We need a walk-behind vacuum lifter for glass: one glazier leads it by a handle, picks up a pane with suction cups and sets it in its opening. The customer is a tool-hire firm. Its machines go to crews who have never seen one, stand in rain and cement dust, and get knocked about. It has to lift 300 kg, gripped at the pane's centre, and bring the centre of an upright pane anywhere from 850 mm to 2.8 m above the floor. The pane must go from upright to flat and turn all the way round. For the last bit of fitting we want 15 degrees of lean back, 4 forward, and 80 mm sideways each way. EN 13155 applies: with any one failure in the suction, the cups must still hold twice the load.

It travels between floors in a goods hoist, so empty and parked it must fit 1.2 m wide, 2.5 m deep and 2.5 m high, and weigh 800 kg. It drives itself at walking pace on site floors and over 10 mm board edges. The hire yards have 24 V equipment, so keep to that, and one overnight charge should cover 30 panes a day.

We'd build 150 a year at a cost of about €14,000 each. Our shop is a steel fabricator. It can't put a frame on a machine tool once it's welded, and there's very little money for moulds or dies.

# The design

**What the pane asks for**

The pane weighs 2.94 kN. What sizes the machine is how far ahead of the front wheels it hangs. The worst case is a pane tipped a little over halfway to flat, at full height with the mast leaning forward. The suction has its own worst case: half of it lost, with the pane part-way between upright and flat.

A swinging boom is the obvious rival to a mast. To sweep the 1.95 m between 850 mm and 2.8 m at 40° either side of level, it must be 0.975/sin 40° = 1.5 m long, and at mid-height it holds the pane that far out. A mast keeps an upright pane 762 mm ahead of its pivot at every height, half the moment. A single-stage mast would need rails to about 2.95 m and won't enter the hoist. So I use two stages: an inner mast rises 1,200 mm, and two leaf chains double that to 2,400 mm at the head. A direct cylinder would need twice the stroke, which leaves the same rod a quarter of its buckling strength for half the load.

Besides travel, five motions need power: lift, tilt, side shift, flip and rotation. Separate electric actuators would each need a drive and protection from cement dust. One 24 V pump with five hand levers costs less, and a new user can follow it once each lever is marked. The marks aren't in the model yet, and a first-time crew must try them. The cost aim decides for the pump.

**Keeping the back wheel down**

The front axle is at x = -50 mm and the steered drive wheel 1,620 mm behind it. Leaning 5° forward at full height, a pane tipped 54° sits 879 mm ahead of the axle: 2.94 × 0.879 = 2.6 kN m. Eight 12 mm steel plates stand in the back of the power box, astride the drive well. They weigh 155 kg at 1,456 mm from the axle and give 2.2 kN m back; the batteries, box and chassis give the rest. The head pulls forward too, so the whole balance, with braking and a sloping floor, must be worked out and then tilt-tested. Halfway along the chassis the same effect would take about twice the mass.

Fixed rear castors would lift the drive wheel off the floor on a board edge. Mine ride on sprung plungers that press with only 4.7 N/mm × 14 mm = 66 N and rise 12 mm before they meet a stop.

**Holding the glass**

There are eight 250 mm cups in two circuits of four, laid crosswise. Each cup seals at 240 mm. At -75 kPa, where the alarm sounds, four cups draw 4 × 0.0452 m² × 75 kPa = 13.6 kN. With a friction of 0.5 that holds 2.3 times the pane upright. About 27° into the flip, weight both slides and peels, and the factor falls to 2.3/1.118 = 2.06. Cups sealing at 210 mm would give 1.58 and fail. Each circuit has its own pump, tank, fuse and gauge. Release takes two buttons set well apart.

**Each motion in turn**

*Lift.* The ram carries twice the pane, carriage and head (about 500 kg) plus the inner mast (about 90 kg): 10.7 kN. On a 50 mm bore that is 5.4 MPa. Its own relief opens at 7.5 MPa, which stalls it at roughly 400 kg. A seat valve in its base holds the load without creep. The mast channels are 100 × 45 × 10 mm. With the head centred, pane and head put about 1.9 kN m into each, which is 42 MPa; full side shift adds up to 40% to one of them. S355 yields at 355 MPa, but the rollers also bend the flanges locally, and that sum is still to be done.

*Tilt.* In the worst pose the pane pulls with 2.94 × 1.13 = 3.3 kN m about the pivot, and masts and head bring that to about 5. Two 50/28 cylinders pulling at 12 MPa on their shortest lever, 376 mm, give 12 kN m.

*Side shift.* The head slides on two 40 mm hard-chromed rods. A flat pane bends them. If their ends are free to turn, the slope at the bearings is about 0.35° with the head centred and about 0.5° at one of them at full shift. Rigid bushes would bind there, so the plain bearings align themselves to ±0.5°. Only the stiffness of the bolted rod ends gives any margin, so this needs a test; if the bearings bind, the rods must be thicker. A 40/20 cylinder gives 11 kN against perhaps 3 kN of friction.

*Flip.* The cylinder's lever is only 52 mm when the pane is upright. With the mast 5° forward the pane alone needs 2.94 × 0.191/0.052 = 10.8 kN, and about 12 with the frame. The 63/28 cylinder gives that at 12,000 N / 2,502 mm² = 4.8 MPa. Stalled against an obstruction at the pump's 16 MPa, it would pull 2,502 mm² × 16 = 40 kN, over three times its working load, so its own relief opens at 6 MPa and caps the pull at 2,502 mm² × 6 = 15 kN. Its base pin measures the force, and from 13 kN the pump won't lift, flip down or tilt forward. Neither is shown to limit a push: flipping a pane down onto an obstruction, the cylinder could push with 3,117 mm² × 16 = 50 kN, so the other port needs a relief too.

*Rotation.* A worm slewing drive gives 600 N m, the moment of 300 kg hung 200 mm off centre; a pane gripped at its centre asks for little more than friction. It locks itself, and a rotary union takes the vacuum through its middle, so it turns without end.

*Travel.* A 650 W motor through 30:1 gives 60 N m at a 230 mm wheel, or 520 N. Rolling 1.2 t at 2% takes about 240 N. Steering is by hand, 90° each way.

**Making it without machining a frame**

At 150 a year, sawn tube and laser-cut plate need no tooling. The pivots are the difficulty, because a welded mast can't be line-bored here. The plates for the 35 mm pins are bored singly and welded on a jig bar, and those pins have 0.25 mm of play to absorb what remains. The 25 mm pin lugs are cut with a pilot hole and reamed in place with a magnetic drill. The steering neck is small enough to machine, so its bearing seats are bored after welding and before it joins the chassis.

Frames are S235, with S355 in the masts, lugs and head. The box's skin is 2 mm DC01. Tooling money goes on two things: a foundry pattern for the front hubs, which would otherwise waste more than half of each billet, and one mould for the nitrile pads. Cylinders, power pack, valves, slewing drive, drive unit, batteries and vacuum pumps are bought.

**Lines, assembly and repair**

Nine hoses leave the front of the box. Three serve the lift and tilt cylinders; the other six loop at the mast foot, climb behind the mast and turn over two nylon sheaves to the carriage. Four cables take a third sheave. Clamps hold them on the fixed hoop and on the carriage, so the lift doesn't pull on the fittings; beyond the carriage, free loops give slack for the side shift and the flip.

The chassis gets its wheels, drive, ballast and batteries first. Then comes the partition, already wired and carrying the power pack, and the box drops over it all. The nested masts are pinned to the hooks, then the tilt cylinders, then the bench-built head and the cup frame. In the yard, the door lifts off two pegs and the far cover comes off with four screws. Every cup has its own tap, so one torn pad can be shut off, but only for lighter panes: three cups in a circuit no longer hold twice 300 kg. A plate beside the taps must give the load for the cups left open.

**Check against the brief**

- 300 kg: met on ram force; proof load to be tested.
- Upright pane's centre 850 mm to 2.8 m: met, 740 to 3,140 mm with the mast upright. A flat pane reaches 2,693 mm.
- Flat, upright and all round: met only for panes that reach no more than 730 mm from their centre, with 90° of flip and endless rotation; larger ones can't turn all round while flat. More reach costs ballast: how deep are the panes the buyer must lay flat?
- Lean and shift: met on travel, 20° back, 5° forward, 100 mm each way. Shifting a flat pane to the ends is to be tested.
- Twice the load after one failure: to be tested. The calculation gives 2.06 at a friction of 0.5, but below 0.48 it fails, and wet glass may be that slippery. The wet grip must be measured and the cups sized to it, at some weight. Turned flat, the present ones pass 12 mm from the mast, so larger ones must sit further in. EN 13155 also asks for 5 minutes' hold after a power failure; that is to be tested, and sets the tanks' size.
- Hoist: met, about 1,023 mm wide, 2.26 m long with the handle up, 2.27 m high.
- 800 kg: missed. My estimate is 918 kg. The ballast is about a sixth of that, and I won't trade it away. Seven plates must come out for the hoist, 918 − 136 = 782 kg, which leaves 18 kg for all other changes and must be checked on a scale. The box shuts them in whole, so they must be split to pass its side openings and the castors' plungers, which stand outside their legs, and a switch must stop the pump without them.
- Walking pace: met by calculation, 1.1 m/s.
- 10 mm edges: missed from a standstill, with or without a pane. The castors rise 12 mm, but pushing the front wheels up a square edge takes 0.44 of their load, over 3 kN with a pane and about 2 kN empty, and the motor peaks at 150 N m / 0.115 m = 1.3 kN. Rolling over at walking pace is to be tested. Would the buyer accept 150 mm wedges? On those even all 11.9 kN takes only 11.9/15 + 0.24 = 1.0 kN. By my ramp estimate below, the drive wheel grips about 0.10 × 11.9 = 1.2 kN with the pane low, but under 0.06 × 11.9 = 0.7 kN with it raised and leaning forward, so wedges need a trial and a low pane.
- 24 V: met, apart from the alarm's own 9 V cell.
- Rain, cement dust and knocks: missed until the lever slots and the cable hole in the drive well are closed, then to be tested. The wheel and steering bearings are sealed. Open vents would let the dust in beside the pump motor, so a hooded filter covers them, and the motor's cooling behind it needs a check. At the hose port a slit rubber seal closes round the nine hoses and six leads. The drive's two cables leave their 38 mm grommet mostly open, so it needs such a seal too. The slots still need rubber boots. The levers stand 40 mm apart in slots 116 mm long, so a long, narrow boot that folds with the lever and needs no mould must be worked out.
- 30 panes a charge: to be tested. The batteries hold 24 V × 75 Ah = 1.8 kWh, or 60 Wh a pane; lead-acid lasts only if about a fifth stays in, which leaves 48. Overnight charging is met: 75 Ah / 15 A = 5 h, plus a slow finish.
- €14,000: not costed; bought parts and shop hours must be added up before release. Hand levers, one pump, lead-acid batteries and untooled steel serve it.

Some trade-offs remain. A flat pane may reach only 730 mm toward the mast; a deeper one stays upright or is gripped off centre at a lower load. Nothing senses its edge, so the operator must watch it. Ultrasonic sensors must stop flip and rotation before it meets the mast; whether they catch a thin edge and a slanting pane, which echo weakly, must be tried first. A pane lying on a floor pallet is out of reach and needs trestles. Grip on ramps is limited: I estimate that the brake holds a 10% fall with the pane low, and under 6% with it raised and leaning forward. The front wheels carry most of the weight and have no brakes, as on most pedestrian stackers. A plate beside the levers, in sight from the handle, forbids ramps with the pane raised. The steepest one for a low pane must still be measured and engraved on it. The load pin doesn't limit the flip cylinder while it raises a pane; only its relief does. The head needs a proof test for those 15 kN too, the yoke's rib first.

Open points, none yet in the model that follows:
- Holding up release: cups and their load plate, edge sensors, the ramp plate's figure, removable ballast, lever boots and marks, the drive well's cable seal, the flip's second relief, the mast flanges' stress, the balance and the cost.
- Needed from the buyer before that: how deep the flat panes are, and whether wedges will do.

design.py (build123d, millimetres) builds the pieces and their assembly, and ends with product, the parts list, where each made piece names the folder of its shop programs. Its other words: bodies: what moves as one, the first standing still; joins: how the copies of a body hold; joints: a tree, each at 0 in the pose drawn; stops: copies that meet at the end of a range; loops: pins that close a linkage; couples: gears, screws, belts and cables; rolls: how it runs on the floor; springs: their two ends; cables: drawn only; order: each copy with the way it comes from, and how far; show: about six seconds of the product at work; along: threaded on before the wire is fixed; yearly: how many are made in a year; spec: the ratings, loads, sizes and flows of such a product; drives: what moves each axis; tools: tool points with their payload; unit: two parts of one bought reducer or screw. Part 1 of 5:

FILE: design.py
"""Walk-behind glazing robot: tilting chain mast, side shift, flip, rotation and eight vacuum cups."""
from math import atan2, cos, degrees, dist, radians, sin, tan

from build123d import *


# ---- Chassis: x runs rearward, z up from the floor
LEG_W, LEG_H, LEG_WALL, LEG_Y, LEG_FRONT, LEG_REAR, LEG_TOP = 60, 100, 5, 390, -110, 1310, 184
LEG_Z, LEG_IN, LEG_OUT = LEG_TOP - LEG_H / 2, LEG_Y - LEG_W / 2, LEG_Y + LEG_W / 2
CAP_T, CROSS_X = 3, (360, 800, 1275)
DECK_T, DECK_FRONT, DECK_STEP, DECK_NARROW, DECK_HALF = 8, 575, 880, 372, 410
DECK_Z = LEG_TOP + DECK_T
AXLE_X, AXLE_D, AXLE_HOLE = -50, 30, 30.5
WHEEL_D, WHEEL_W, HUB_D, HUB_W, WHEEL_Y = 240, 60, 200, 48, 456
DISH, DISH_DRAFT, DISH_R, HUB_WEB, HUB_HOLE, HUB_HOLES, HUB_BORE = (44, 88), 2, 5, 16, 20, 6, 54
WHEEL_BEARING, WHEEL_PRESS = (30, 62, 16), 0.02  # 6206 in an N7 seat
FORK_T, FORK_H, FORK_Y, FORK_KNEE, FORK_END, FORK_NOSE = 10, 100, 497, 215, 385, 55
COVER_T, COVER_FRONT, SOCKET_AT, SOCKET_H, SOCKET_HOLE, SOCKET_HOLE_Z = 6, 85, (165, 472), 70, 12, 54
POST, POST_WALL, POST_X, POST_TOP, TOP_BAR_T, BULKHEAD_T = 60, 4, 300, 440, 10, 4
POST_Y, BULKHEAD_X = LEG_IN - POST / 2, POST_X + POST / 2
GUSSET_L, GUSSET_H = 240, 110
PIVOT_X, PIVOT_Z, PIVOT_Y, HOOK_T, HOOK_R, HOOK_GAP = 200, 450, 326.5, 12, 32, 17
FOOT_X, FOOT_Z, RAM_Y, LUG_T, LUG_GAP = 800, 240, 335, 10, 30
LUG_OFF = (LUG_GAP + LUG_T) / 2
TEE, TEE_X, TEE_SCREWS, TEE_PORT = (70, 90, 40), 680, 66, 15  # splits the tilt circuit between its cylinders
STEER_X, STEER_SWING = 1570, 90
WELL_T, WELL_FRONT, WELL_HALF, WELL_R, NECK_Z, NECK_T, NECK_R = 6, 1354, 200, 8, 320, 12, 50
BEAM, BEAM_X, NECK_CAP_T = (60, 30, 4), -105, 8  # torsion beam just inside the rear wall
BEAM_TOP = NECK_Z + NECK_T + BEAM[1]
WELL_WEB_T, WELL_WEB_X = 10, CROSS_X[2] + LEG_W / 2  # two webs and the last cross tube carry the drive wheel's load from the well to the legs
REAR_T, REAR_BOTTOM, REAR_SLOT, REAR_SLOT_AT = 10, 75, (12, 44), (367, 121)
CASTOR_X, CASTOR_Y, CASTOR_Z, CASTOR_D, CASTOR_TRAIL, CASTOR_HOLES, CASTOR_MOUNT_T = 1395, 400, 128, 100, 25, (76, 58), 10
MOUNT_Y, MOUNT_GAP, MOUNT_TOP, RIB_X, RIB_Y = (310, 465), 1, CASTOR_Z + CASTOR_MOUNT_T, 1415, (382, 405, 462)
# The castors only steady the corners: a light spring (66 N) keeps each on the floor until it meets its stop, so the rear load stays on the drive wheel
PLUNGER_AT, DROOP, BUMP, COIL_D, COIL_WIRE, COIL_TURNS, COIL_FREE = (1400, 345), 10, 12, 52, 4, 5, 68
COIL_L = DECK_Z - MOUNT_TOP
SLIDER_D, SLIDER_FLANGE, SLIDER_T, SLIDER_SCREWS, SLIDER_L, LONG_SLIDER_L = 60, 75, 13, 55, 80, 150  # flanged linear bearings LMK40 and LMK40L
# The ballast stands in the back of the box, astride the well, as near the drive wheel as it can; 20 kg a plate
BALLAST_X, BALLAST_T, BALLAST_COUNT, BALLAST_HALF, BALLAST_LEG, BALLAST_ARCH, BALLAST_TOP = 1358, 12, 7, 385, (208, 304), 385, 605
BALLAST_WALL_GAP = 1  # one leg of the wall lies against the well and locates it; the other is welded across this root gap
BALLAST_HOLES, BALLAST_WALL_X = [(s * 250, z) for s in (-1, 1) for z in (260, 540)], BALLAST_X + BALLAST_COUNT * BALLAST_T

# ---- Pins and bushes
PIN_D, BIG_PIN_D, PIN_PLAY, PIN_FLOAT, SLIDE_FIT = 25, 35, 0.06, 0.8, 0.03
BIG_PIN_PLAY = 0.25  # the big pins' plates are bored singly and welded on a jig bar, which holds them in line to 0.2
BUSH_D, BUSH_FLANGE, BUSH_PRESS, BUSH_PLAY = 41, 3, 0.04, 0.04
PIN_RIM, PIN_HEAD_T, LOCK_OFF, LOCK_NOTCH = 5, 4, 5.5, 8.8  # a screw in the lug stands in a notch of the pin's head, so that the pin cannot turn
LOCK_ANGLE = {"Hook": 0, "Tilt foot": -90, "Tilt ear": 180, "Pulley lug": 90, "Sheave lug": -90, "Flip foot": 0, "Flip ear": 60, "Yoke cheek": 90, "Shift lug": 180}
SEAT_PRESS, STUB_PRESS = 0.05, 0.03
KEEPER_T = 3

# ---- Steered drive: about the steering axis
DRIVE_D, DRIVE_W, DRIVE_PCD, DRIVE_RATIO = 230, 70, 80, 30
MOTOR_AT, MOTOR_D = (30, 197), 126
PLATE_Z, PLATE_T, PLATE_FRONT, PLATE_REAR, PLATE_HALF = 296, 12, -70, 102, 110
PLATE_TOP = PLATE_Z + PLATE_T
DRIVE_BOLTS = [(x, y) for x in (-42, 22) for y in (-66, 66)]
STEER_BEARING, SEAL_W, HOUSING_D, HOUSING_Z, HOUSING_H = (40, 68, 19), 7, 84, 312, 66  # two 32008, packed with grease between lip seals
SEAT_DEEP, HOUSING_TOP = SEAL_W + 1 + STEER_BEARING[2], HOUSING_Z + HOUSING_H
POST_SPIGOT, POST_FILLET, POST_END, COLLAR_H, COLLAR_GRIP, THIN_NUT = 50, 1, 403, 10, 3, 10
POST_BEVEL = 10  # the post is groove-welded into the drive plate from below and ground flush; no bead lies beside the seal
GUARD_T, GUARD_BOTTOM, GUARD_BAND, GUARD_TOP, GUARD_SCREWS = 6, 80, 130, PLATE_TOP + 4, (-90, -25, 40)
GUARD_WINDOW, GUARD_WINDOW_AT = (30, 94), (-73, 196)
GUARD_PATH = [(PLATE_REAR + GUARD_T / 2, 60), (PLATE_REAR + GUARD_T / 2, -118), (55, -170), (-20, -170)]
HINGE_X, HINGE_Z, CHEEK_T, CHEEK_R, CHEEK_REAR = 45, 420, 8, 40, 55
TILLER_D, TILLER_WALL, TILLER_ANGLE, TILLER_UP, TILLER_DOWN = 38, 2.5, 42, 35, 45
WEB_Z, WEB_T, SIDE_SCREW_AT = (335, 380), 6, (65, -10)
TILLER_START, TILLER_KNEE, TILLER_BEND, TILLER_R, TILLER_REACH, TILLER_SOCKET = 40, 100, 11, 150, 310, 50
SIDE_T, FRICTION_T, STOP_R, STOP_D, HINGE_HOLE = 5, 2, 24, 10, 12.5
STOP_HOLE = STOP_D - 0.03  # reamed tight for the stop pin
SENSOR_ANGLE, DISC_SPRING_T = -45, 3  # the tiller switch lies on the stop pin's circle
TILLER_SENSOR = (STOP_R * cos(radians(SENSOR_ANGLE)), STOP_R * sin(radians(SENSOR_ANGLE)))
CHEEK_IN = TILLER_D / 2 + SIDE_T + FRICTION_T
CHEEK_OUT = CHEEK_IN + CHEEK_T
BRACKET_T, BRACKET_SCREWS = 10, [(x, y) for x in (58, 90) for y in (-15, 15)]
# The head's neck is slim and its loops sweep upward: at full lock they stay 25 from the box (ISO 13854) and clear of the levers
THROTTLE_Z, THROTTLE_Y, THROTTLE_W, GRIP_D, GRIP_Y, LOOP_ROOT, LOOP_KNEE, HEAD_TOP = 295, 42, 22, 25, 160, 160, 250, 308

# ---- Power box
BOX_FRONT, BOX_REAR, BOX_HALF, BOX_TOP, BOX_SLOPE, SKIN, RIM_T = 900, 1500, 400, 930, 105, 2, 5
BOX_L, BOX_H, BOX_IN = BOX_REAR - BOX_FRONT, BOX_TOP - DECK_Z, BOX_HALF - SKIN
SHELL_PATH = [(0, BOX_H - 1), (BOX_L - BOX_SLOPE - 0.4, BOX_H - 1), (BOX_L - 1, BOX_H - BOX_SLOPE - 0.4), (BOX_L - 1, 0)]
BOX_FOOT, BOX_FOOT_PITCH = (40, 60, 10), 600
HOSE_PORT, HOSE_PORT_AT = (170, 90), (-10, 440)
PORT_LINES = {12: [(0, 470)], 10: [(28, 456), (-28, 456), (56, 442), (42, 442), (-42, 428), (-56, 428), (15, 414), (-15, 414)],
              8: [(-64, 465), (-73, 465), (-82, 465), (-68, 451)], 5: [(-30, 470), (45, 470)]}  # the hoses and leads that pass the port, by diameter
ISOLATOR_AT, ISOLATOR_HOLE, INLET_AT, INLET_CUT, FRONT_SCREWS = (-298, 600), 45, (-190, 620), (32, 25), 62  # on the box's front
HANDLE_AT, HANDLE_CUT, HANDLE_SCREWS, LOCK_AT = (268, 595), (112, 52), (124, 62), (140, 560)
DOOR_SCREWS, SILL_H = [(85, 26), (407, 26)], 45
PEG_NECK, PEG_HEAD, PEG_L, DOOR_LIFT, CAM_W, CAM_STOP = 10, 20, 15, 30, 18, (18, 12, 5)  # the door hangs on two pegs in its sill, and lifts off once unlocked
COVER_SCREWS = [(x, z) for z in (26, BOX_H - 15) for x in (140, 460)]  # the far cover opens on the oil filler and the valve
FILTER_AT, FILTER_SCREWS = (210, 568), (250, 130)  # one hooded filter over all the vents
PANEL_HOLE, DISPLAY_CUT, DISPLAY_SCREWS, DISPLAY_Y, KEY_Y, GLAND_AT = 22.5, (62, 62), 78, (-330, -248), -20, (24, 719)
RELEASE_AT = (-185, -25)  # the second release button, 390 from the one on the console
RAMP_PLATE, RAMP_PLATE_AT = (100, 70, 1), (-102, 0)  # on the control slope, between that button and the key
LEVER_Y, LEVER_SLOT, LEVER_AT, LEVER_L, LEVER_ANGLE, LEVER_THROW = [115 + 40 * k for k in range(5)], (26, 116), (1425, 855), 115, 25, 15
VALVE_Y, VALVE_Z, VALVE_SCREWS, VALVE_MOUNT = LEVER_Y[2], 745, (256, 70), (290, 110, 10)
CONSOLE_X, CONSOLE_L, CONSOLE_HALF, CONSOLE_LOW, CONSOLE_H, CONSOLE_FLAT = 985, 180, 190, 25, 110, 30
HOOD_PATH = [(1, 0), (1, CONSOLE_LOW - 0.6), (CONSOLE_L - CONSOLE_FLAT, CONSOLE_H - 1), (CONSOLE_L, CONSOLE_H - 1)]
FACE_W, FACE_H, FACE_SCREWS = 2 * (CONSOLE_HALF - SKIN), CONSOLE_H - SKIN, (360, 92)
STOP_AT, GAUGES_AT, BUTTONS_AT, BUZZER_AT, SCREEN_AT = (-145, 0), [(-88, 0), (-28, 0)], [(25, -21), (25, 21)], (63, 0), (128, 0)
BATTERY, BATTERY_X, BATTERY_Y, STRAP_T, STRAP_W, STRAP_FOOT = (172, 260, 214), 1117, -215, 3, 40, 36
STRAP_Y, STRAP_SCREW_X, STOP_BAR = -170, BATTERY[0] + 25, (320, 15, 10)
STRAP_PATH = [(s * x, z) for s, order in ((-1, 1), (1, -1)) for x, z in [(BATTERY[0] + STRAP_FOOT, STRAP_T / 2), (BATTERY[0] + 3, STRAP_T / 2), (BATTERY[0] + 3, BATTERY[2] + STRAP_T / 2)][::order]]
WALL_X, WALL_Y, WALL_W, WALL_H, WALL_T, WALL_FOOT, WALL_SCREWS = 1110, 130, 350, 660, 5, 70, (250, 48)
WALL_PATH = [(WALL_FOOT, WALL_T / 2), (WALL_T / 2, WALL_T / 2), (WALL_T / 2, WALL_H)]
PACK_Z, PACK_Y, PACK_SCREWS = 430, 100, 90
MODULES = {"Charger": ((0, 105), (220, 130, 65)), "Controller": ((-70, 335), (150, 100, 45)), "Contactor": ((100, 335), (70, 60, 62)),
           "Fuse box": ((115, 480), (70, 60, 32)), "Pump controller": ((105, 590), (100, 120, 45))}
BOARD, BOARD_AT, STANDOFF_H, PLUG_ROW, PLUG_H = (170, 130, 1.6), (-70, 560), 12, 55, 12
BOARD_HOLES = [(x, y) for x in (-79, 0, 79) for y in (-59, 59)]
PLUGS = {"Supply": (-62, PLUG_ROW), "Alarm": (-43, PLUG_ROW), "Buttons": (-21, PLUG_ROW), "Gauge A": (24, PLUG_ROW), "Gauge B": (52, PLUG_ROW),
         "Head A": (-50, -PLUG_ROW), "Release": (-17, -PLUG_ROW), "Head B": (36, -PLUG_ROW), "Permit": (68, -40)}

# ---- Mast: from its pivot, u rearward and w along it
LEAN, LEAN_MOST, LEAN_LEAST = 17.5, 20, -5
LIFT_DOWN, LIFT_UP = 625, 575  # fully down and flipped, a 30 mm pane stays above the front tyres
CHANNEL, CHANNEL_FLANGE, CHANNEL_WALL, CHANNEL_U, OUTER_Y, INNER_Y = 100, 45, 10, -85, 350, 300
MAST_REAR = CHANNEL_U + CHANNEL / 2
OUTER_FOOT, OUTER_TOP, INNER_FOOT, INNER_TOP = -380, 1405, 475, 2350
TIE_T, FOOT_TIE_H, INNER_TIE, INNER_TIE_W, SEAT_W, SEAT_T, SEAT_HALF, SEAT_REAR = 10, 100, (544, 50), 565, -170, 12, 60, 60
EYE_U, EYE_W, TILT_CAP, NIPPLE_W = 10, 745, (20, 55, 6), OUTER_TOP - 20
SENSOR_U, SENSOR_Y, SENSOR_W, SENSOR_GAP, TAB_T = -10, 288, 95, 2, 4  # the height switch faces the inner upright's flange
TAB_PATH = [(MAST_REAR, 325), (SENSOR_U - TAB_T / 2, 325), (SENSOR_U - TAB_T / 2, SENSOR_Y - 14)]
HOOP_W, HOOP_H, HOOP_T, HOOP_R, HOOP_REAR, SHELF_T, SHELF_FRONT = 1235, 70, 8, 12, 98, 10, -15
HOOP_PATH = [(u, s * (OUTER_Y - HOOP_T / 2)) for u, s in ((MAST_REAR, -1), (HOOP_REAR - HOOP_T / 2, -1), (HOOP_REAR - HOOP_T / 2, 1), (MAST_REAR, 1))]
SHELF_W = HOOP_W - 15
LIFT_U, LIFT_D, LIFT_TOP = 15, 70, 1310
SEAT_VALVE_Z, SEAT_VALVE_FACE, SEAT_VALVE_L, COIL_PLUG = 100, 31, 45, (29, 32)  # the lowering valve in the cylinder's base
CROWN_W, CROWN_T, CROWN_Y, CROWN_REAR, CROWN_BAR_H, CROWN_BAR_T = 2290, 12, 275, 40, 70, 10
RING_W, RING_SCREWS, RING_RISE = 2240, 26, 80
ROLLER_D, ROLLER_BORE, ROLLER_SPIGOT, ROLLER_W = 79.2, 30, 25, (520, 790)
PULLEY_U, PULLEY_W, PULLEY_Y, PULLEY_WIDE, CHAIN_R, CHAIN_D, PULLEY_BORE = -17, 2222, 65, 34, 50, 15, 32
SHEAVE_U, SHEAVE_W, SHEAVE_Y, SHEAVE_WIDE, SHEAVE_R, GROOVE_PITCH, CABLE_SHEAVE_Y, GUARD_RISE = 7, 2378, 118, 46, 50, 14, -190, 60
LINES = [(SHEAVE_U, -SHEAVE_Y), (SHEAVE_U, SHEAVE_Y), (PULLEY_U, CABLE_SHEAVE_Y)]
HOSE_LANES, CABLE_LANES = [GROOVE_PITCH * (k - 1) for k in range(3)], [10.5 * (k - 1.5) for k in range(4)]  # the grooves of a sheave, from its middle
CLAMP, CLAMP_SCREWS, CLAMP_W = (22, 76, 20), 62, 25
SHEAVE_LUG_OFF, PULLEY_LUG_OFF = (SHEAVE_WIDE + LUG_T) / 2 + 1, (PULLEY_WIDE + LUG_T) / 2 + 1

# ---- Carriage and head: w from the head's centre
HEAD_W, HEAD_HALF, CARRIAGE_HALF, CARRIAGE_Y, CARRIAGE_ROLLER, THICK = 1540, 195, 420, 250, 150, 12
BAR_U, BAR_H, BAR_DEEP, BAR_WALL, STILE_Y, ANCHOR_W = -165, 60, 40, 4, 345, -85
BAR_W, BAR_REAR = HEAD_HALF - BAR_H / 2, BAR_U + BAR_DEEP / 2
GUIDE_U, GUIDE_W, GUIDE_D, SHIM_T, SHIFT = -228, 165, 40, 1, 100  # under load the rods slope 0.35 deg at their bearings, which rock with them
SHIFT_Y, SHIFT_TUBE_AT = 190, [(-220, 90), (-220, -90)]
SHIFT_BASE_Y, SHIFT_LUG, SHIFT_BARREL = -130, 40, 300  # the cylinder hangs between spherical eyes, so the guide rods bend without loading its gland
SHIFT_RAM_AT, SHIFT_EYE_Y = (SHIFT_TUBE_AT[1][0] - POST / 2 - SHIFT_LUG, SHIFT_TUBE_AT[1][1]), CARRIAGE_HALF - SHIFT_LUG
TRAY_W, TRAY_T, TRAY_U, TANK_U, TANK_H, TANK_SCREWS, TANK_PORTS = 165, 6, (-535, -325), (-480, -380), 90, 356, (110, 45)
PUMP_AT, PUMP_SCREWS, BLOCK_AT, BLOCK_SCREWS = (-390, 70), 110, (-400, -105), 50
# Turned flat, the rotation axis lies 740 from the uprights, and the cups sweep 728.
FLIP_U, FLIP_W, FLIP, FLIP_BASE, FLIP_EYE = -595, -280, 90, (-290, 82), (-555, -170)
YOKE_U, YOKE_Y, YOKE_HALF, YOKE_LOW, YOKE_HIGH, YOKE_SHOULDER = -555, 175, 222, -125, 140, 20
SLEW_H, SLEW_PCD, RING_PCD, SLEW_BORE, WORM_W, WORM_H, SLEW_RATIO = 70, 200, 130, 70, 125, 36, 73
SPACER_D, SPACER_T = 170, 6  # lifts the turning frame 7 clear of the worm's motor
UNION_SCREWS, UNION_FLANGE, UNION_D, UNION_OUT, UNION_PORT = [(-42, 0), (42, 0)], 6, 44, 12, 12
UNION_PLAY, UNION_FLOAT, DRIVER_D, DRIVER_R = 0.05, 3, 8, 33  # the union's body is piloted in the yoke and the slewing drive; its rotor floats in the hub, which turns it by a pin

# ---- Cup frame: x across, y up, z toward the glass from the back of its tubes
TURNED, TUBE, TUBE_WALL, RAIL_X, RAIL_L, ARM_END, HUB_T = 5, 40, 3, 225, 1010, 405, 10
CUP_X, CUP_PITCH, CUP_D, CUP_Z, CUP_PLATE_D, CUP_PLATE_T, TAP_R = 375, 315, 250, 88, 150, 18, 36
CUP_ROWS = [CUP_PITCH * (k - 1.5) for k in range(4)]
CUPS = [(s, y) for s in (1, -1) for y in CUP_ROWS]
SLEEVE_D, SLEEVE_BORE, SLEEVE_OUT, STEM_TAIL, CUP_TRAVEL = 25, 16, 3, 22, 20
STEM_D = 5 / 8 * 25.4  # bright bar
SPRING_D, SPRING_WIRE, SPRING_L, SPRING_FREE = 27, 2.5, CUP_Z - TUBE - SLEEVE_OUT, 55
MANIFOLD, MANIFOLD_X, MANIFOLD_PORTS, MANIFOLD_SCREWS = (40, 100, 25), 135, (-30, -11, 8, 27), 60
GALLERY_X, MANIFOLD_SCREW_X = -7, 11
# The plate's flange lies inside the rubber and backs the outer support ring; drawn down on its rings, the pad seals outside SEAL_D
SEAL_D, PAD_SEAT, PAD_FLOOR, PAD_RING, PAD_LIP, PAD_GUTTER = 240, CUP_PLATE_D / 2, 21, 29, 33, 26
PLATE_FLANGE = [(PAD_SEAT, 6), (PAD_SEAT, 10), (112, 12), (112, CUP_PLATE_T)]
PAD_BACK = [PLATE_FLANGE[0], (105, 8), (119, 14), (123, 22), (CUP_D / 2, PAD_LIP - 1)]
PAD_FACE = [(CUP_D / 2 - 1, PAD_LIP), (SEAL_D / 2, PAD_GUTTER), (115, PAD_GUTTER), (113, PAD_RING), (98, PAD_RING), (94, PAD_FLOOR), (72, PAD_FLOOR), (68, PAD_RING), (55, PAD_RING), (51, PAD_FLOOR),
            (0, PAD_FLOOR)]

SIDES = (-1, 1)
CUT = Mode.SUBTRACT


# ---------------------------------------------------------------- features
def grid(w, h, x=0, y=0):
    """The four corners of a hole pattern."""
    return [(x + i * w / 2, y + j * h / 2) for i in SIDES for j in SIDES]


def circle_of(pcd, count, start=0):
    return [(pcd / 2 * cos(radians(start + 360 * k / count)), pcd / 2 * sin(radians(start + 360 * k / count))) for k in range(count)]


def outline(*corners):
    """In a sketch: a polygon; a corner (x, y, r) is rounded."""
    Polygon(*[c[:2] for c in corners], align=None)
    for c in corners:
        if len(c) > 2:
            fillet(vertices().sort_by_distance((c[0], c[1], 0))[0], c[2])


def holes(d, *centres):
    with Locations(*centres):
        Circle(d / 2, mode=CUT)


def window(w, h, r, *centres):
    with Locations(*centres):
        RectangleRounded(w, h, r, mode=CUT)


def plate(t):
    """The pending sketch as a plate about its middle plane."""
    extrude(amount=t / 2, both=True)


def block(xs, ys, zs, mode=Mode.ADD, r=0):
    """A block between the given limits, its upright edges rounded by r."""
    with BuildSketch(Plane.XY.offset(zs[0])) as base:
        with Locations((sum(xs) / 2, sum(ys) / 2)):
            RectangleRounded(xs[1] - xs[0], ys[1] - ys[0], r) if r else Rectangle(xs[1] - xs[0], ys[1] - ys[0])
    extrude(base.sketch, amount=zs[1] - zs[0], mode=mode)


def rod(d, a, b, mode=Mode.ADD):
    """A round boss or hole from point a to point b."""
    add(Solid.make_cylinder(d / 2, dist(a, b), Plane(origin=a, z_dir=Vector(b) - Vector(a))), mode=mode)


def posts(d, centres, z0, z1, mode=Mode.ADD):
    for x, y in centres:
        rod(d, (x, y, z0), (x, y, z1), mode)


def turned(*profile, mode=Mode.ADD):
    """A (radius, z) profile revolved about z."""
    with BuildSketch(Plane.XZ) as half:
        outline(*profile)
    revolve(half.sketch, Axis.Z, mode=mode)


def hexagon(flats, z0, z1, mode=Mode.ADD):
    with BuildSketch(Plane.XY.offset(z0)) as six:
        RegularPolygon(flats / 2, 6, major_radius=False)
    extrude(six.sketch, amount=z1 - z0, mode=mode)


def folded(path, t, r, z0, z1):
    """Sheet of thickness t bent along the mid-line path with inside radius r, from z0 to z1."""
    ways = [atan2(b[1] - a[1], b[0] - a[0]) for a, b in zip(path, path[1:])]
    edges = {1: [], -1: []}
    for (x, y), before, after in zip(path, ways[:1] + ways, ways + ways[-1:]):
        turn = atan2(sin(after - before), cos(after - before))
        for s in SIDES:
            off, way = s * t / 2 / cos(turn / 2), before + turn / 2
            edges[s].append((x - off * sin(way), y + off * cos(way), *([r if s * turn > 0 else r + t] if turn else [])))
    with BuildSketch(Plane.XY.offset(z0)) as section:
        outline(*edges[-1], *edges[1][::-1])
    extrude(section.sketch, amount=z1 - z0)


def through(place, w, h, r, deep=20):
    """A window cut square to a face that lies at place."""
    with BuildSketch(place) as opening:
        RectangleRounded(w, h, r)
    extrude(opening.sketch, amount=deep / 2, both=True, mode=CUT)


def at(point, z=(0, 0, 1), x=None):
    """A place whose z axis points along z."""
    return Location(Plane(origin=point, z_dir=z, x_dir=x or ((0, 1, 0) if abs(z[0]) > 0.5 else (1, 0, 0))))


def upright(x, y, z):
    """The place of a plate that was sketched as seen from the side."""
    return at((x, y, z), (0, -1, 0))


def across(x, y, z):
    """The place of a plate that was sketched as seen from behind."""
    return at((x, y, z), (1, 0, 0))


def outward(x, y, z):
    """A place whose z axis points sideways, away from the middle of the machine."""
    return at((x, y, z), (0, 1 if y > 0 else -1, 0))


def spot(place, x=0, y=0, z=0):
    return tuple(round(v, 3) for v in (place * Pos(x, y, z)).position)


def way(place, x, y, z):
    return tuple(round(v, 6) for v in (place * Pos(x, y, z)).position - place.position)


def strut(a, b):
    """The place of a cylinder that is pinned along y at a and points to b."""
    z = (Vector(b) - Vector(a)).normalized()
    return Location(Plane(origin=a, z_dir=z, x_dir=Vector(0, 1, 0).cross(z)))


# ---------------------------------------------------------------- the links' places
WORLD = Location()
BOX = Pos(BOX_FRONT, 0, DECK_Z)
SLOPE_IN_BOX = Location(Plane(origin=(BOX_L - BOX_SLOPE / 2, 0, BOX_H - BOX_SLOPE / 2), x_dir=(0, 1, 0), z_dir=(1, 0, 1)))
SLOPE = BOX * SLOPE_IN_BOX
DOOR = upright(BOX_FRONT, -BOX_HALF, DECK_Z)
FACE = across(CONSOLE_X + CONSOLE_L, 0, BOX_TOP + FACE_H / 2)
WALL = upright(WALL_X, WALL_Y, DECK_Z)
STEER = Pos(STEER_X, 0, 0)
TILLER = Location((STEER_X + HINGE_X, 0, HINGE_Z), (0, -TILLER_ANGLE, 0))
GRIP = TILLER * Location((TILLER_KNEE, 0, 0), (0, 90 - TILLER_BEND, 0)) * Pos(0, 0, TILLER_REACH)
MAST = Location((PIVOT_X, 0, PIVOT_Z), (0, LEAN, 0))
HEAD = MAST * Pos(0, 0, HEAD_W)
SLEW = HEAD * at((YOKE_U, 0, 0), (-1, 0, 0), (0, -1, 0))
FRAME = SLEW * Location((0, 0, SLEW_H + SPACER_T + HUB_T), (0, 0, -TURNED))


def tilt_length(lean):
    """Pin to pin along a tilt cylinder."""
    return dist(spot(Location((PIVOT_X, 0, PIVOT_Z), (0, lean, 0)), EYE_U, 0, EYE_W), (FOOT_X, 0, FOOT_Z))


def flip_length(angle):
    """Pin to pin along the flip cylinder."""
    return dist(spot(Location((FLIP_U, 0, FLIP_W), (0, -angle, 0)), FLIP_EYE[0] - FLIP_U, 0, FLIP_EYE[1] - FLIP_W), (FLIP_BASE[0], 0, FLIP_BASE[1]))


TILT_L, FLIP_L = tilt_length(LEAN), flip_length(0)
TILT_IN, TILT_OUT, FLIP_OUT = TILT_L - tilt_length(LEAN_MOST), tilt_length(LEAN_LEAST) - TILT_L, flip_length(FLIP) - FLIP_L
TILT_RAMS = [strut((FOOT_X, s * RAM_Y, FOOT_Z), spot(MAST, EYE_U, s * RAM_Y, EYE_W)) for s in SIDES]
FLIP_RAM = strut(spot(HEAD, FLIP_BASE[0], 0, FLIP_BASE[1]), spot(HEAD, FLIP_EYE[0], 0, FLIP_EYE[1]))
SHIFT_RAM, SHIFT_L = HEAD * at((SHIFT_RAM_AT[0], SHIFT_BASE_Y, SHIFT_RAM_AT[1]), (0, 1, 0), (-1, 0, 0)), SHIFT_EYE_Y - SHIFT_BASE_Y
TILT_BARREL, FLIP_BARREL, PISTON = 603, 265, 30


# ---------------------------------------------------------------- shapes that several pieces share
def tube(w, h, wall, length, bores=()):
    """Cold-formed hollow section along z; bores are (diameter, y, z), drilled along x."""
    with BuildPart() as p:
        with BuildSketch():
            RectangleRounded(w, h, 2 * wall)
            RectangleRounded(w - 2 * wall, h - 2 * wall, wall, mode=CUT)
        extrude(amount=length)
        for d, y, z in bores:
            rod(d, (-w, y, z), (w, y, z), CUT)
    return p.part


def flat(w, h, t, *drilled, r=0):
    """A rectangular plate; drilled are (diameter, centres)."""
    with BuildPart() as p:
        with BuildSketch():
            RectangleRounded(w, h, r) if r else Rectangle(w, h)
            for d, centres in drilled:
                holes(d, *centres)
        plate(t)
    return p.part


def lug(t, bore, *corners, lock=None):
    """A plate with a pin hole at its origin; lock is the angle at which the pin's lock screw stands."""
    with BuildPart() as p:
        with BuildSketch():
            outline(*corners)
            holes(bore, (0, 0))
            if lock is not None:
                holes(5, *circle_of(bore + 2 * LOCK_OFF, 1, lock))
        plate(t)
    return p.part


def channel(length, d, *heights):
    """Mast channel along z, its back on y = 0 and its flanges toward +y, with holes of diameter d in its back."""
    with BuildPart() as p:
        with BuildSketch():
            Rectangle(CHANNEL, CHANNEL_FLANGE, align=(Align.CENTER, Align.MIN))
            with Locations((0, CHANNEL_WALL)):
                Rectangle(CHANNEL - 2 * CHANNEL_WALL, CHANNEL_FLANGE, align=(Align.CENTER, Align.MIN), mode=CUT)
        extrude(amount=length)
        for z in heights:
            rod(d, (0, 0, z), (0, CHANNEL_WALL, z), CUT)
    return p.part


def ring(bore, d, length, edge=0.5):
    with BuildPart() as p:
        Cylinder(d / 2, length, align=(Align.CENTER, Align.CENTER, Align.MIN))
        Hole(bore / 2)
        if edge:
            chamfer(p.edges().filter_by(GeomType.CIRCLE), edge)
    return p.part


def shaft(length):
    """Chromed shafting along z about its middle, tapped at both ends."""
    with BuildPart() as p:
        rod(GUIDE_D, (0, 0, -length / 2), (0, 0, length / 2))
        for s in SIDES:
            tapped(16, s * length / 2, 32, s)
    return p.part


def slider(length):
    """A flanged linear plain bearing, its flange's face on z = 0; its liner and wipers are drawn as one with it"""
    half = SLIDER_FLANGE / 2
    with BuildPart() as p:
        block((-half, half), (-half, half), (0, SLIDER_T), r=10)
        rod(SLIDER_D, (0, 0, 0), (0, 0, length))
        posts(GUIDE_D + 0.1, [(0, 0)], 0, length, CUT)
        posts(9, grid(SLIDER_SCREWS, SLIDER_SCREWS), 0, SLIDER_T, CUT)
    return p.part


def pin(d, length, head, thread, deep=20):
    """A headed pin from z = 0 to length, its tip tapped for the keeper's screw."""
    with BuildPart() as p:
        turned((0, -PIN_HEAD_T), (head / 2 - 0.5, -PIN_HEAD_T), (head / 2, 0.5 - PIN_HEAD_T), (head / 2, 0), (d / 2, 0), (d / 2, length - 1), (d / 2 - 1, length), (0, length))
        tapped(thread, length, deep)
    return p.part


def locked_pin(size, play, length, thread, notched=True):
    """A pivot pin, its head notched on +x for the lock screw."""
    with BuildPart() as p:
        add(pin(size - play, length, size + 2 * PIN_RIM, thread))
        if notched:
            with BuildSketch():
                SlotCenterPoint((size, 0), (size / 2 + LOCK_OFF, 0), LOCK_NOTCH)
            extrude(amount=-PIN_HEAD_T, mode=CUT)
    return p.part


def tapped(thread, top, deep, up=1):
    """A blind tapped hole on the z axis, with its core hole and drill point below the thread."""
    core, below = TAP_DRILL[thread] / 2, deep + 0.5 * thread
    turned(*[(r, top - up * z) for r, z in ((0, 0), (thread / 2, 0), (thread / 2, deep), (core, deep), (core, below), (0, below + 0.6 * core))], mode=CUT)


TAP_DRILL = {3: 2.5, 4: 3.3, 5: 4.2, 6: 5, 8: 6.8, 10: 8.5, 12: 10.2, 16: 14}
FINE = 1  # pitch of the fittings and switches
FLATS = {4: 7, 8: 13, 10: 16, 12: 18, 16: 24, 20: 30, 22: 27}


def bolt(d, length):
    """ISO 4017."""
    with BuildPart() as p:
        hexagon(FLATS[d], 0, {8: 5.3, 10: 6.4, 12: 7.5, 16: 10}[d])
        rod(d, (0, 0, -length), (0, 0, 0))
    return p.part


def cap_screw(d, length):
    """ISO 4762."""
    with BuildPart() as p:
        rod({5: 8.5, 6: 10, 8: 13, 10: 16}[d], (0, 0, 0), (0, 0, d))
        rod(d, (0, 0, -length), (0, 0, 0))
        hexagon(0.8 * d, d / 2, d, CUT)
    return p.part


def button_screw(d, length):
    """ISO 7380."""
    head = {3: 5.7, 4: 7.6, 5: 9.5, 6: 10.5}[d] / 2
    with BuildPart() as p:
        turned((0, -length), (d / 2, -length), (d / 2, 0), (head, 0), (head, 0.1 * d), (0.75 * head, 0.38 * d), (0.4 * d, 0.55 * d), (0, 0.55 * d))
        hexagon(0.6 * d, 0.2 * d, d, CUT)
    return p.part


def nut(d, height):
    with BuildPart() as p:
        hexagon(FLATS[d], 0, height)
        Hole(d / 2)
    return p.part


# ---------------------------------------------------------------- chassis
def make_leg():
    return tube(LEG_W, LEG_H, LEG_WALL, LEG_REAR - LEG_FRONT, [(AXLE_HOLE, WHEEL_D / 2 - LEG_Z, AXLE_X - LEG_FRONT)])


def make_leg_cap():
    return flat(LEG_W, LEG_H, CAP_T, (4, [(0, -38)]), r=2 * LEG_WALL)  # vent


def make_cross_tube():
    return tube(LEG_W, LEG_H, LEG_WALL, 2 * LEG_IN)


FORK_PATH = [(-FORK_NOSE, 0), (FORK_KNEE - AXLE_X, 0), (FORK_END - AXLE_X, LEG_OUT + 4.7 - FORK_Y)]


def make_fork():
    with BuildPart() as p:
        folded(FORK_PATH, FORK_T, 15, -FORK_H / 2, FORK_H / 2)
        fillet(p.edges().filter_by(Axis.Y).group_by(Axis.X)[0], 45)
        rod(AXLE_HOLE, (0, -FORK_T, 0), (0, FORK_T, 0), CUT)
    return p.part


def make_fork_cover():
    wide = FORK_Y - LEG_OUT
    with BuildPart() as p:
        with BuildSketch():
            outline((0, 0), (FORK_END - COVER_FRONT, 0), (FORK_END - COVER_FRONT, 5), (FORK_KNEE - COVER_FRONT, wide, 20), (0, wide))
        plate(COVER_T)
    return p.part


def make_rest_socket():
    return tube(TUBE, TUBE, TUBE_WALL, SOCKET_H, [(SOCKET_HOLE, 0, SOCKET_HOLE_Z)])


def make_post():
    return tube(POST, POST, POST_WALL, POST_TOP - LEG_TOP + LEG_H)


def make_top_bar():
    return flat(POST, 2 * LEG_IN, TOP_BAR_T, r=3)


def make_bulkhead():
    return flat(2 * (LEG_IN - POST), POST_TOP - LEG_TOP + 20, BULKHEAD_T)


def make_gusset():
    with BuildPart() as p:
        with BuildSketch():
            outline((0, 0), (GUSSET_L, 0), (GUSSET_L, 20, 5), (50, GUSSET_H - 6, 40), (0, GUSSET_H))
        plate(LUG_T)
    return p.part


def make_hook():
    foot = BULKHEAD_X - PIVOT_X
    return lug(HOOK_T, BIG_PIN_D, (foot, 0), (foot - 25, 48, 70), (20, 50, 60), (-HOOK_R, 21, 28), (-HOOK_R, -HOOK_R, 31), (30, -HOOK_R, 25), (foot - POST - 12, 0, 10), lock=LOCK_ANGLE["Hook"])


def make_tilt_foot():
    low = DECK_Z - FOOT_Z
    return lug(LUG_T, PIN_D, (-42, low), (42, low), (22, 28, 24), (-22, 28, 24), lock=LOCK_ANGLE["Tilt foot"])


BOX_FEET = grid(BOX_L - 2 * SKIN - BOX_FOOT[0], BOX_FOOT_PITCH, BOX_FRONT + BOX_L / 2)
TEE_TAPS = [(TEE_X, s * TEE_SCREWS / 2) for s in SIDES]
DECK_TAPS_M8 = [(WALL_X + s * WALL_SCREWS[0] / 2, WALL_Y + WALL_SCREWS[1]) for s in SIDES]
DECK_TAPS_M6 = [(BATTERY_X + s * STRAP_SCREW_X, STRAP_Y) for s in SIDES]
PLUNGERS = [(PLUNGER_AT[0], s * PLUNGER_AT[1]) for s in SIDES]
SLIDER_TAPS = [c for centre in PLUNGERS for c in grid(SLIDER_SCREWS, SLIDER_SCREWS, *centre)]


def make_deck():
    half = [(DECK_FRONT, DECK_NARROW, 5), (DECK_STEP, DECK_NARROW, 5), (DECK_STEP, DECK_HALF, 5), (BOX_REAR, DECK_HALF, 3), (BOX_REAR, WELL_HALF), (WELL_FRONT, WELL_HALF, WELL_R + WELL_T)]
    with BuildPart() as p:
        with BuildSketch():
            outline(*[(x - DECK_FRONT, -y, *r) for x, y, *r in half], *[(x - DECK_FRONT, y, *r) for x, y, *r in half[::-1]])
            for d, centres in ((9, BOX_FEET), (8, DECK_TAPS_M8 + SLIDER_TAPS), (6, DECK_TAPS_M6 + TEE_TAPS), (COIL_D + 3, PLUNGERS)):
                holes(d, *[(x - DECK_FRONT, y) for x, y in centres])
        plate(DECK_T)
    return p.part


WELL_PATH = [(x, s * (WELL_HALF - WELL_T / 2)) for x, s in ((BOX_REAR - WELL_FRONT, -1), (WELL_T / 2, -1), (WELL_T / 2, 1), (BOX_REAR - WELL_FRONT, 1))]


def make_drive_well():
    with BuildPart() as p:
        folded(WELL_PATH, WELL_T, WELL_R, 0, NECK_Z - REAR_BOTTOM)
    return p.part


WELL_WEB_L = BOX_REAR - REAR_T - WELL_WEB_X


def make_well_web():
    return flat(WELL_WEB_L, LEG_H, WELL_WEB_T)


NECK_PORT = (-180, -110)  # the drive's cables pass here


def make_neck_plate():
    front = WELL_FRONT - STEER_X  # the shoulders at -CHEEK_OUT are the steering stops
    with BuildPart() as p:
        with BuildSketch():
            outline((front, -WELL_HALF, 14), (-CHEEK_OUT, -WELL_HALF, 10), (-CHEEK_OUT, WELL_HALF, 10), (front, WELL_HALF, 14))
            Circle(NECK_R)
            holes(HOUSING_D + 0.4, (0, 0))
            holes(44, NECK_PORT)
        plate(NECK_T)
    return p.part


def make_neck_beam():
    return tube(*BEAM, 2 * WELL_HALF)


def make_neck_cap():
    front, half = BEAM_X - BEAM[0] / 2 + 2 * BEAM[2], HINGE_X - 3  # the tiller cheeks pass it at full lock
    with BuildPart() as p:
        with BuildSketch():
            outline((front, -half, 5), (0, -half), (0, half), (front, half, 5))
            Circle(NECK_R)
            holes(HOUSING_D + 0.4, (0, 0))
        plate(NECK_CAP_T)
    return p.part


def make_neck_grommet():
    half = [(19, NECK_T / 2 + 3), (27, NECK_T / 2 + 3), (27, NECK_T / 2), (22, NECK_T / 2)]
    with BuildPart() as p:
        turned(*[(r, -z) for r, z in half], *half[::-1])
    return p.part


def make_steering_housing(stock=0):
    """stock: what the lathe leaves in the seats, which are bored after welding."""
    seat, out, shoulder = (STEER_BEARING[1] - SEAT_PRESS) / 2, HOUSING_D / 2, STEER_BEARING[1] / 2 - 3.5
    low = [(shoulder, SEAT_DEEP), (seat - stock, SEAT_DEEP), (seat - stock, 0.7 + stock), (seat + 0.7, 0), (out - 1, 0), (out, 1)]
    with BuildPart() as p:
        turned(*low, *[(r, HOUSING_H - z) for r, z in low[::-1]])
    return p.part


REAR_MID = ((DECK_HALF + WELL_HALF) / 2, (LEG_TOP + REAR_BOTTOM) / 2)


def make_rear_plate():
    with BuildPart() as p:
        with BuildSketch():
            Rectangle(DECK_HALF - WELL_HALF, LEG_TOP - REAR_BOTTOM)
            window(*REAR_SLOT, 4, (REAR_SLOT_AT[0] - REAR_MID[0], REAR_SLOT_AT[1] - REAR_MID[1]))
        plate(REAR_T)
    return p.part


CASTOR_MOUNT_X, CASTOR_MOUNT_Y = (LEG_REAR + CAP_T + BOX_REAR - REAR_T) / 2, sum(MOUNT_Y) / 2


def make_castor_mount():
    """Slides between the leg's cap and the rear plate, which keep it from turning."""
    long, wide = BOX_REAR - REAR_T - LEG_REAR - CAP_T - 2 * MOUNT_GAP, MOUNT_Y[1] - MOUNT_Y[0]
    return flat(long, wide, CASTOR_MOUNT_T, (8, grid(*CASTOR_HOLES, CASTOR_X - CASTOR_MOUNT_X, CASTOR_Y - CASTOR_MOUNT_Y)),
                (17, [(PLUNGER_AT[0] - CASTOR_MOUNT_X, PLUNGER_AT[1] - CASTOR_MOUNT_Y)]), r=5)


def make_castor_rib():
    """Its top meets the deck at the end of the castor's rise."""
    (inner, knee, outer), high = RIB_Y, LEG_TOP - BUMP - MOUNT_TOP
    with BuildPart() as p:
        with BuildSketch():
            outline((inner, 0), (outer, 0), (outer, 4), (knee, high, 5), (inner, high, 3))
        plate(LUG_T)
    return p.part


PLUNGER_L = COIL_L + LONG_SLIDER_L + DROOP


def make_plunger():
    return shaft(PLUNGER_L)


def make_castor_spring():
    return ring(COIL_D - 2 * COIL_WIRE, COIL_D, COIL_L, 0)


def make_battery_stop():
    return flat(*STOP_BAR)


def portal(inner, gap=0):
    """A ballast plate as seen from behind: it stands on the deck, its legs inner from the middle (one of them gap more), and reaches over the castors' plungers."""
    outside = [(BALLAST_LEG[1], DECK_Z), (BALLAST_LEG[1], BALLAST_ARCH, 8), (BALLAST_HALF, BALLAST_ARCH, 10), (BALLAST_HALF, BALLAST_TOP, 10)]
    half, other = ([(y, BALLAST_ARCH, 8), (y, DECK_Z), *outside] for y in (inner, inner + gap))
    with BuildPart() as p:
        with BuildSketch():
            outline(*half, *[(-y, *rest) for y, *rest in other[::-1]])
            holes(14, *BALLAST_HOLES)
        plate(BALLAST_T)
    return p.part


def make_ballast_plate():
    return portal(BALLAST_LEG[0])


def make_ballast_wall():
    """The last plate is welded to the deck and the well, and the others are bolted to it."""
    return portal(WELL_HALF, BALLAST_WALL_GAP)


# ---------------------------------------------------------------- wheels
AXLE_L, WHEEL_SPACER_L, BEARING_SPACER_L = FORK_Y + FORK_T / 2 - LEG_IN, WHEEL_Y - HUB_W / 2 - LEG_OUT - 0.3, HUB_W - 2 * WHEEL_BEARING[2]
WHEEL_SEAT = (WHEEL_BEARING[1] - WHEEL_PRESS) / 2
HUB_INSIDE = [(HUB_BORE / 2, BEARING_SPACER_L / 2), (WHEEL_SEAT, BEARING_SPACER_L / 2), (WHEEL_SEAT, HUB_W / 2 - 0.7), (WHEEL_SEAT + 0.7, HUB_W / 2)]
HUB_DISH = [(DISH[0], HUB_W / 2), (DISH[0] + DISH_DRAFT, HUB_WEB / 2, DISH_R), (DISH[1] - DISH_DRAFT, HUB_WEB / 2, DISH_R), (DISH[1], WHEEL_W / 2)]


def make_wheel_hub():
    half = [*HUB_INSIDE, *HUB_DISH, (HUB_D / 2 - 1, WHEEL_W / 2), (HUB_D / 2, WHEEL_W / 2 - 1)]
    with BuildPart() as p:
        turned(*[(r, -z, *rest) for r, z, *rest in half], *half[::-1])
        posts(HUB_HOLE, circle_of(sum(DISH), HUB_HOLES), -HUB_WEB, HUB_WEB, CUT)
    return p.part


def make_tyre():
    bore = HUB_D / 2 + 0.03  # room for the bonding agent
    with BuildPart() as p:
        turned((bore, -WHEEL_W / 2), (WHEEL_D / 2, -WHEEL_W / 2, 6), (WHEEL_D / 2, WHEEL_W / 2, 6), (bore, WHEEL_W / 2))
    return p.part


def make_axle():
    return pin(AXLE_D - SLIDE_FIT, AXLE_L, 38, 10)


def make_wheel_spacer():
    return ring(AXLE_D + 0.3, 38, WHEEL_SPACER_L)


def make_bearing_spacer():
    return ring(AXLE_D + 0.3, 38, BEARING_SPACER_L)


def bearing_ring(size, outer):
    bore, d, width = size
    return ring(d - 0.6 * (d - bore), d, width, 0.3) if outer else ring(bore, d - 0.6 * (d - bore) - 0.1, width, 0.3)


def taper_ring(outer):
    """Cup or cone of the steering bearing, the cone's wide end up."""
    bore, d, width = STEER_BEARING
    with BuildPart() as p:
        if outer:
            turned((25.55, 0), (d / 2, 0), (d / 2, width), (30.05, width))
        else:
            turned((bore / 2, 0), (25.5, 0), (30, width), (bore / 2 + 1.2, width), (bore / 2, width - 1.2))
    return p.part


def make_tee_block():
    l, w, h = TEE
    with BuildPart() as p:
        block((-l / 2, l / 2), (-w / 2, w / 2), (0, h), r=3)
        posts(6.6, [(0, s * TEE_SCREWS / 2) for s in SIDES], 0, h, CUT)
        for s in SIDES:
            rod(18, (s * TEE_PORT, -w / 2 - 12, h / 2), (s * TEE_PORT, -w / 2, h / 2))
            rod(18, (s * TEE_PORT, w / 2, h / 2), (s * TEE_PORT, w / 2 + 12, h / 2))
            rod(18, (l / 2, s * TEE_PORT, h / 2), (l / 2 + 12, s * TEE_PORT, h / 2))
    return p.part


def make_castor_plate():
    with BuildPart() as p:
        block((-48, 48), (-37, 37), (-4, 0), r=8)
        turned((0, -4), (6, -4), (6, -16.1), (12, -16.1), (12, -19), (0, -19))
        posts(9, grid(*CASTOR_HOLES), -4, 0, CUT)
    return p.part

def make_castor_fork():
    axle = CASTOR_D / 2 - CASTOR_Z
    with BuildPart() as p:
        rod(58, (0, 0, -16), (0, 0, -4.1))
        for s in SIDES:
            with BuildSketch(Plane.XZ.offset(s * 19.5)):
                outline((-18, -15), (18, -15), (CASTOR_TRAIL + 18, axle - 13, 9), (CASTOR_TRAIL - 11, axle - 13, 9))
            plate(3)
        rod(12, (CASTOR_TRAIL, -25, axle), (CASTOR_TRAIL, 25, axle))
        rod(12.1, (0, 0, -17), (0, 0, 0), CUT)
    return p.part


def make_castor_wheel():
    r = CASTOR_D / 2
    half = [(6.05, 17.8), (14, 17.8), (16, 9), (38, 9), (40, 16), (r, 16, 5)]
    with BuildPart() as p:
        turned(*[(c[0], -c[1], *c[2:]) for c in half], *half[::-1])
    return p.part


# ---------------------------------------------------------------- drive and tiller
def make_drive_plate():
    with BuildPart() as p:
        with BuildSketch():
            outline((PLATE_FRONT, -PLATE_HALF, 15), (PLATE_REAR, -PLATE_HALF), (PLATE_REAR, GUARD_PATH[0][1]), (50, 85, 15), (PLATE_FRONT, 85, 15))
            holes(POST_SPIGOT + 0.3, (0, 0))
            holes(11, *DRIVE_BOLTS)
            holes(8, *BRACKET_SCREWS)
        plate(PLATE_T)
        for y in GUARD_SCREWS:
            rod(6, (PLATE_REAR, y, 0), (PLATE_REAR - 12, y, 0), CUT)
            rod(TAP_DRILL[6], (PLATE_REAR, y, 0), (PLATE_REAR - 16, y, 0), CUT)
    return p.part


COLLAR_Z = HOUSING_TOP - SEAL_W - 1
POST_SEAT, POST_THREAD = HOUSING_Z + SEAL_W + 1 - PLATE_Z, COLLAR_Z + COLLAR_GRIP - PLATE_Z


def make_steering_post():
    r, out, end = (STEER_BEARING[0] - SLIDE_FIT) / 2, POST_SPIGOT / 2, POST_END - PLATE_Z
    with BuildPart() as p:
        turned((0, 0), (out - POST_BEVEL, 0), (out, POST_BEVEL), (out, POST_SEAT - 1), (out - 0.4, POST_SEAT), (r, POST_SEAT, POST_FILLET), (r, POST_THREAD - 1), (r - 1, POST_THREAD), (8.2, POST_THREAD),
               (8.2, POST_THREAD + 4), (10, POST_THREAD + 4), (10, end - 1.5), (8.5, end), (0, end))
    return p.part


def make_seal_collar():
    """Sets the upper bearing and carries the upper seal's lip"""
    pilot, out = STEER_BEARING[0] / 2 + 0.02, POST_SPIGOT / 2
    with BuildPart() as p:
        turned((pilot + 0.5, 0), (out - 0.5, 0), (out, 0.5), (out, COLLAR_H - 1), (out - 1, COLLAR_H), (10.5, COLLAR_H), (10.5, COLLAR_GRIP + 1.5), (pilot, COLLAR_GRIP + 1.5), (pilot, 0.5))
    return p.part


def make_steering_seal():
    return ring(POST_SPIGOT, STEER_BEARING[1], SEAL_W, 0.5)


def make_drive_guard():
    with BuildPart() as p:
        folded(GUARD_PATH, GUARD_T, 8, GUARD_BOTTOM, GUARD_TOP)
        block((-50, 120), (-200, -PLATE_HALF + 12), (GUARD_BAND, GUARD_TOP), CUT)
        block((PLATE_REAR - 5, PLATE_REAR + 10), (-DRIVE_W / 2 - 6, DRIVE_W / 2 + 6), (GUARD_BOTTOM, 185), CUT)
        through(across(PLATE_REAR, *GUARD_WINDOW_AT), *GUARD_WINDOW, 5)
        for y in GUARD_SCREWS:
            rod(6.6, (PLATE_REAR, y, PLATE_Z + PLATE_T / 2), (PLATE_REAR + GUARD_T, y, PLATE_Z + PLATE_T / 2), CUT)
    return p.part


BRACKET_X = (HINGE_X + PLATE_REAR) / 2


def make_tiller_foot():
    return flat(PLATE_REAR - HINGE_X, 2 * CHEEK_OUT + 10, BRACKET_T, (9, [(x - BRACKET_X, y) for x, y in BRACKET_SCREWS]), r=3)


def make_tiller_cheek():
    foot = PLATE_TOP + BRACKET_T - HINGE_Z
    with BuildPart() as p:
        with BuildSketch():
            outline((0, foot), (CHEEK_REAR, foot), (CHEEK_REAR, -8, 5), (0, -8))
            Circle(CHEEK_R)
            holes(HINGE_HOLE, (0, 0))
            SlotArc(Edge.make_circle(STOP_R, start_angle=180 + TILLER_ANGLE - TILLER_DOWN + 0.35, end_angle=180 + TILLER_ANGLE + TILLER_UP - 0.35), STOP_D + 0.3, mode=CUT)
            for end in (-TILLER_DOWN, TILLER_UP):  # over these holes the tiller switch opens and the brake goes on
                holes(14, *circle_of(2 * STOP_R, 1, SENSOR_ANGLE + TILLER_ANGLE + end))
        plate(CHEEK_T)
    return p.part


def make_tiller_web():
    return flat(2 * CHEEK_OUT, WEB_Z[1] - WEB_Z[0], WEB_T)


def make_tiller_side():
    with BuildPart() as p:
        with BuildSketch():
            outline((-36, -38, 34), (160, -12, 8), (160, 32, 8), (-36, 38, 34))
            holes(HINGE_HOLE, (0, 0))
            holes(STOP_HOLE, (-STOP_R, 0))
            holes(12, TILLER_SENSOR)
            holes(5, SIDE_SCREW_AT)
        plate(SIDE_T)
    return p.part


def make_friction_disc():
    with BuildPart() as p:
        with BuildSketch():
            Circle(35)
            holes(HINGE_HOLE, (0, 0))
            holes(STOP_D + 0.3, (-STOP_R, 0))
        plate(FRICTION_T)
    return p.part


def make_dowel():
    with BuildPart() as p:  # ISO 8734, m6
        rod(STOP_D + 0.01, (0, 0, 0), (0, 0, 70))
        chamfer(p.edges().filter_by(GeomType.CIRCLE), 1)
    return p.part


def make_tiller_sleeve():
    return ring(12.5, 25, TILLER_D)


TILLER_TANGENT = TILLER_R * tan(radians(TILLER_BEND / 2))


def make_tiller_tube():
    along = Vector(cos(radians(TILLER_BEND)), 0, sin(radians(TILLER_BEND)))
    knee = Vector(TILLER_KNEE, 0, 0)
    screw = knee + along * (TILLER_REACH + TILLER_SOCKET / 2)
    with BuildPart() as p:
        with BuildLine() as line:
            FilletPolyline((TILLER_START, 0, 0), knee, knee + along * (TILLER_REACH + TILLER_SOCKET), radius=TILLER_R)
        with BuildSketch(Plane.YZ.offset(TILLER_START)):
            Circle(TILLER_D / 2)
            Circle(TILLER_D / 2 - TILLER_WALL, mode=CUT)
        sweep(path=line.line)
        rod(6.5, tuple(screw - (0, 30, 0)), tuple(screw + (0, 30, 0)), CUT)
    return p.part


def make_tiller_head():
    with BuildPart() as p:
        for z, deep, wide in ((0, 48, 50), (60, 60, 50), (150, 70, 50), (240, 74, 80), (HEAD_TOP, 62, 80)):
            with BuildSketch(Plane.XY.offset(z)):
                RectangleRounded(deep, wide, 17)
        loft(ruled=True)
        for s in SIDES:
            with BuildLine() as loop:
                FilletPolyline((0, s * 8, LOOP_ROOT), (0, s * GRIP_Y, LOOP_KNEE), (0, s * GRIP_Y, THROTTLE_Z), (0, s * 20, THROTTLE_Z), radius=22)
            with BuildSketch(Plane(origin=loop.line @ 0, z_dir=loop.line % 0)):
                Circle(GRIP_D / 2)
            sweep(path=loop.line)
        rod(TILLER_D + 0.3, (0, 0, 0), (0, 0, TILLER_SOCKET), CUT)
        rod(6, (0, -40, TILLER_SOCKET / 2), (0, 40, TILLER_SOCKET / 2), CUT)
        rod(13, (0, -40, TILLER_SOCKET / 2), (0, -24, TILLER_SOCKET / 2), CUT)
    return p.part


def make_throttle():
    """A thumb paddle on the grip."""
    with BuildPart() as p:
        with BuildSketch():
            outline((-36, -20, 8), (36, -20, 8), (36, 42, 34), (-36, 42, 34))
        extrude(amount=THROTTLE_W)
        fillet(p.edges().group_by(Axis.Z)[-1], 5)
        rod(GRIP_D + 0.1, (0, 0, 0), (0, 0, THROTTLE_W), CUT)
    return p.part


def make_belly_button():
    with BuildPart() as p:
        block((-26, 26), (-36, 36), (0, 14), r=15)
        fillet(p.edges().group_by(Axis.Z)[-1], 10)
    return p.part


def make_drive_case():
    """Gearbox and hanger of the drive unit."""
    axle, (mx, mz) = DRIVE_D / 2, MOTOR_AT
    with BuildPart() as p:
        with BuildSketch(Plane.XZ.offset(42)):
            outline((-82, axle - 82, 80), (82, axle - 82, 80), (92, mz + 40, 40), (40, PLATE_Z - 16), (-55, PLATE_Z - 16), (-82, axle + 40, 60))
        extrude(amount=43)
        block((-56, 40), (-85, 80), (PLATE_Z - 16, PLATE_Z), r=6)
        posts(10, DRIVE_BOLTS, PLATE_Z - 16, PLATE_Z, CUT)
        rod(152, (0, -76.1, axle), (0, -53.9, axle), CUT)
        rod(60.1, (0, -60, axle), (0, -42, axle), CUT)
        rod(25, (mx, -85, mz), (mx, -53.9, mz), CUT)
    return p.part


def make_drive_hub():
    with BuildPart() as p:
        turned((0, -76), (74, -76), (74, -54), (30, -54), (30, -41), (55, -41), (55, -20), (25, -20), (25, -10), (0, -10))
        posts(10, circle_of(DRIVE_PCD, 5), -40, -20, CUT)
    return p.part
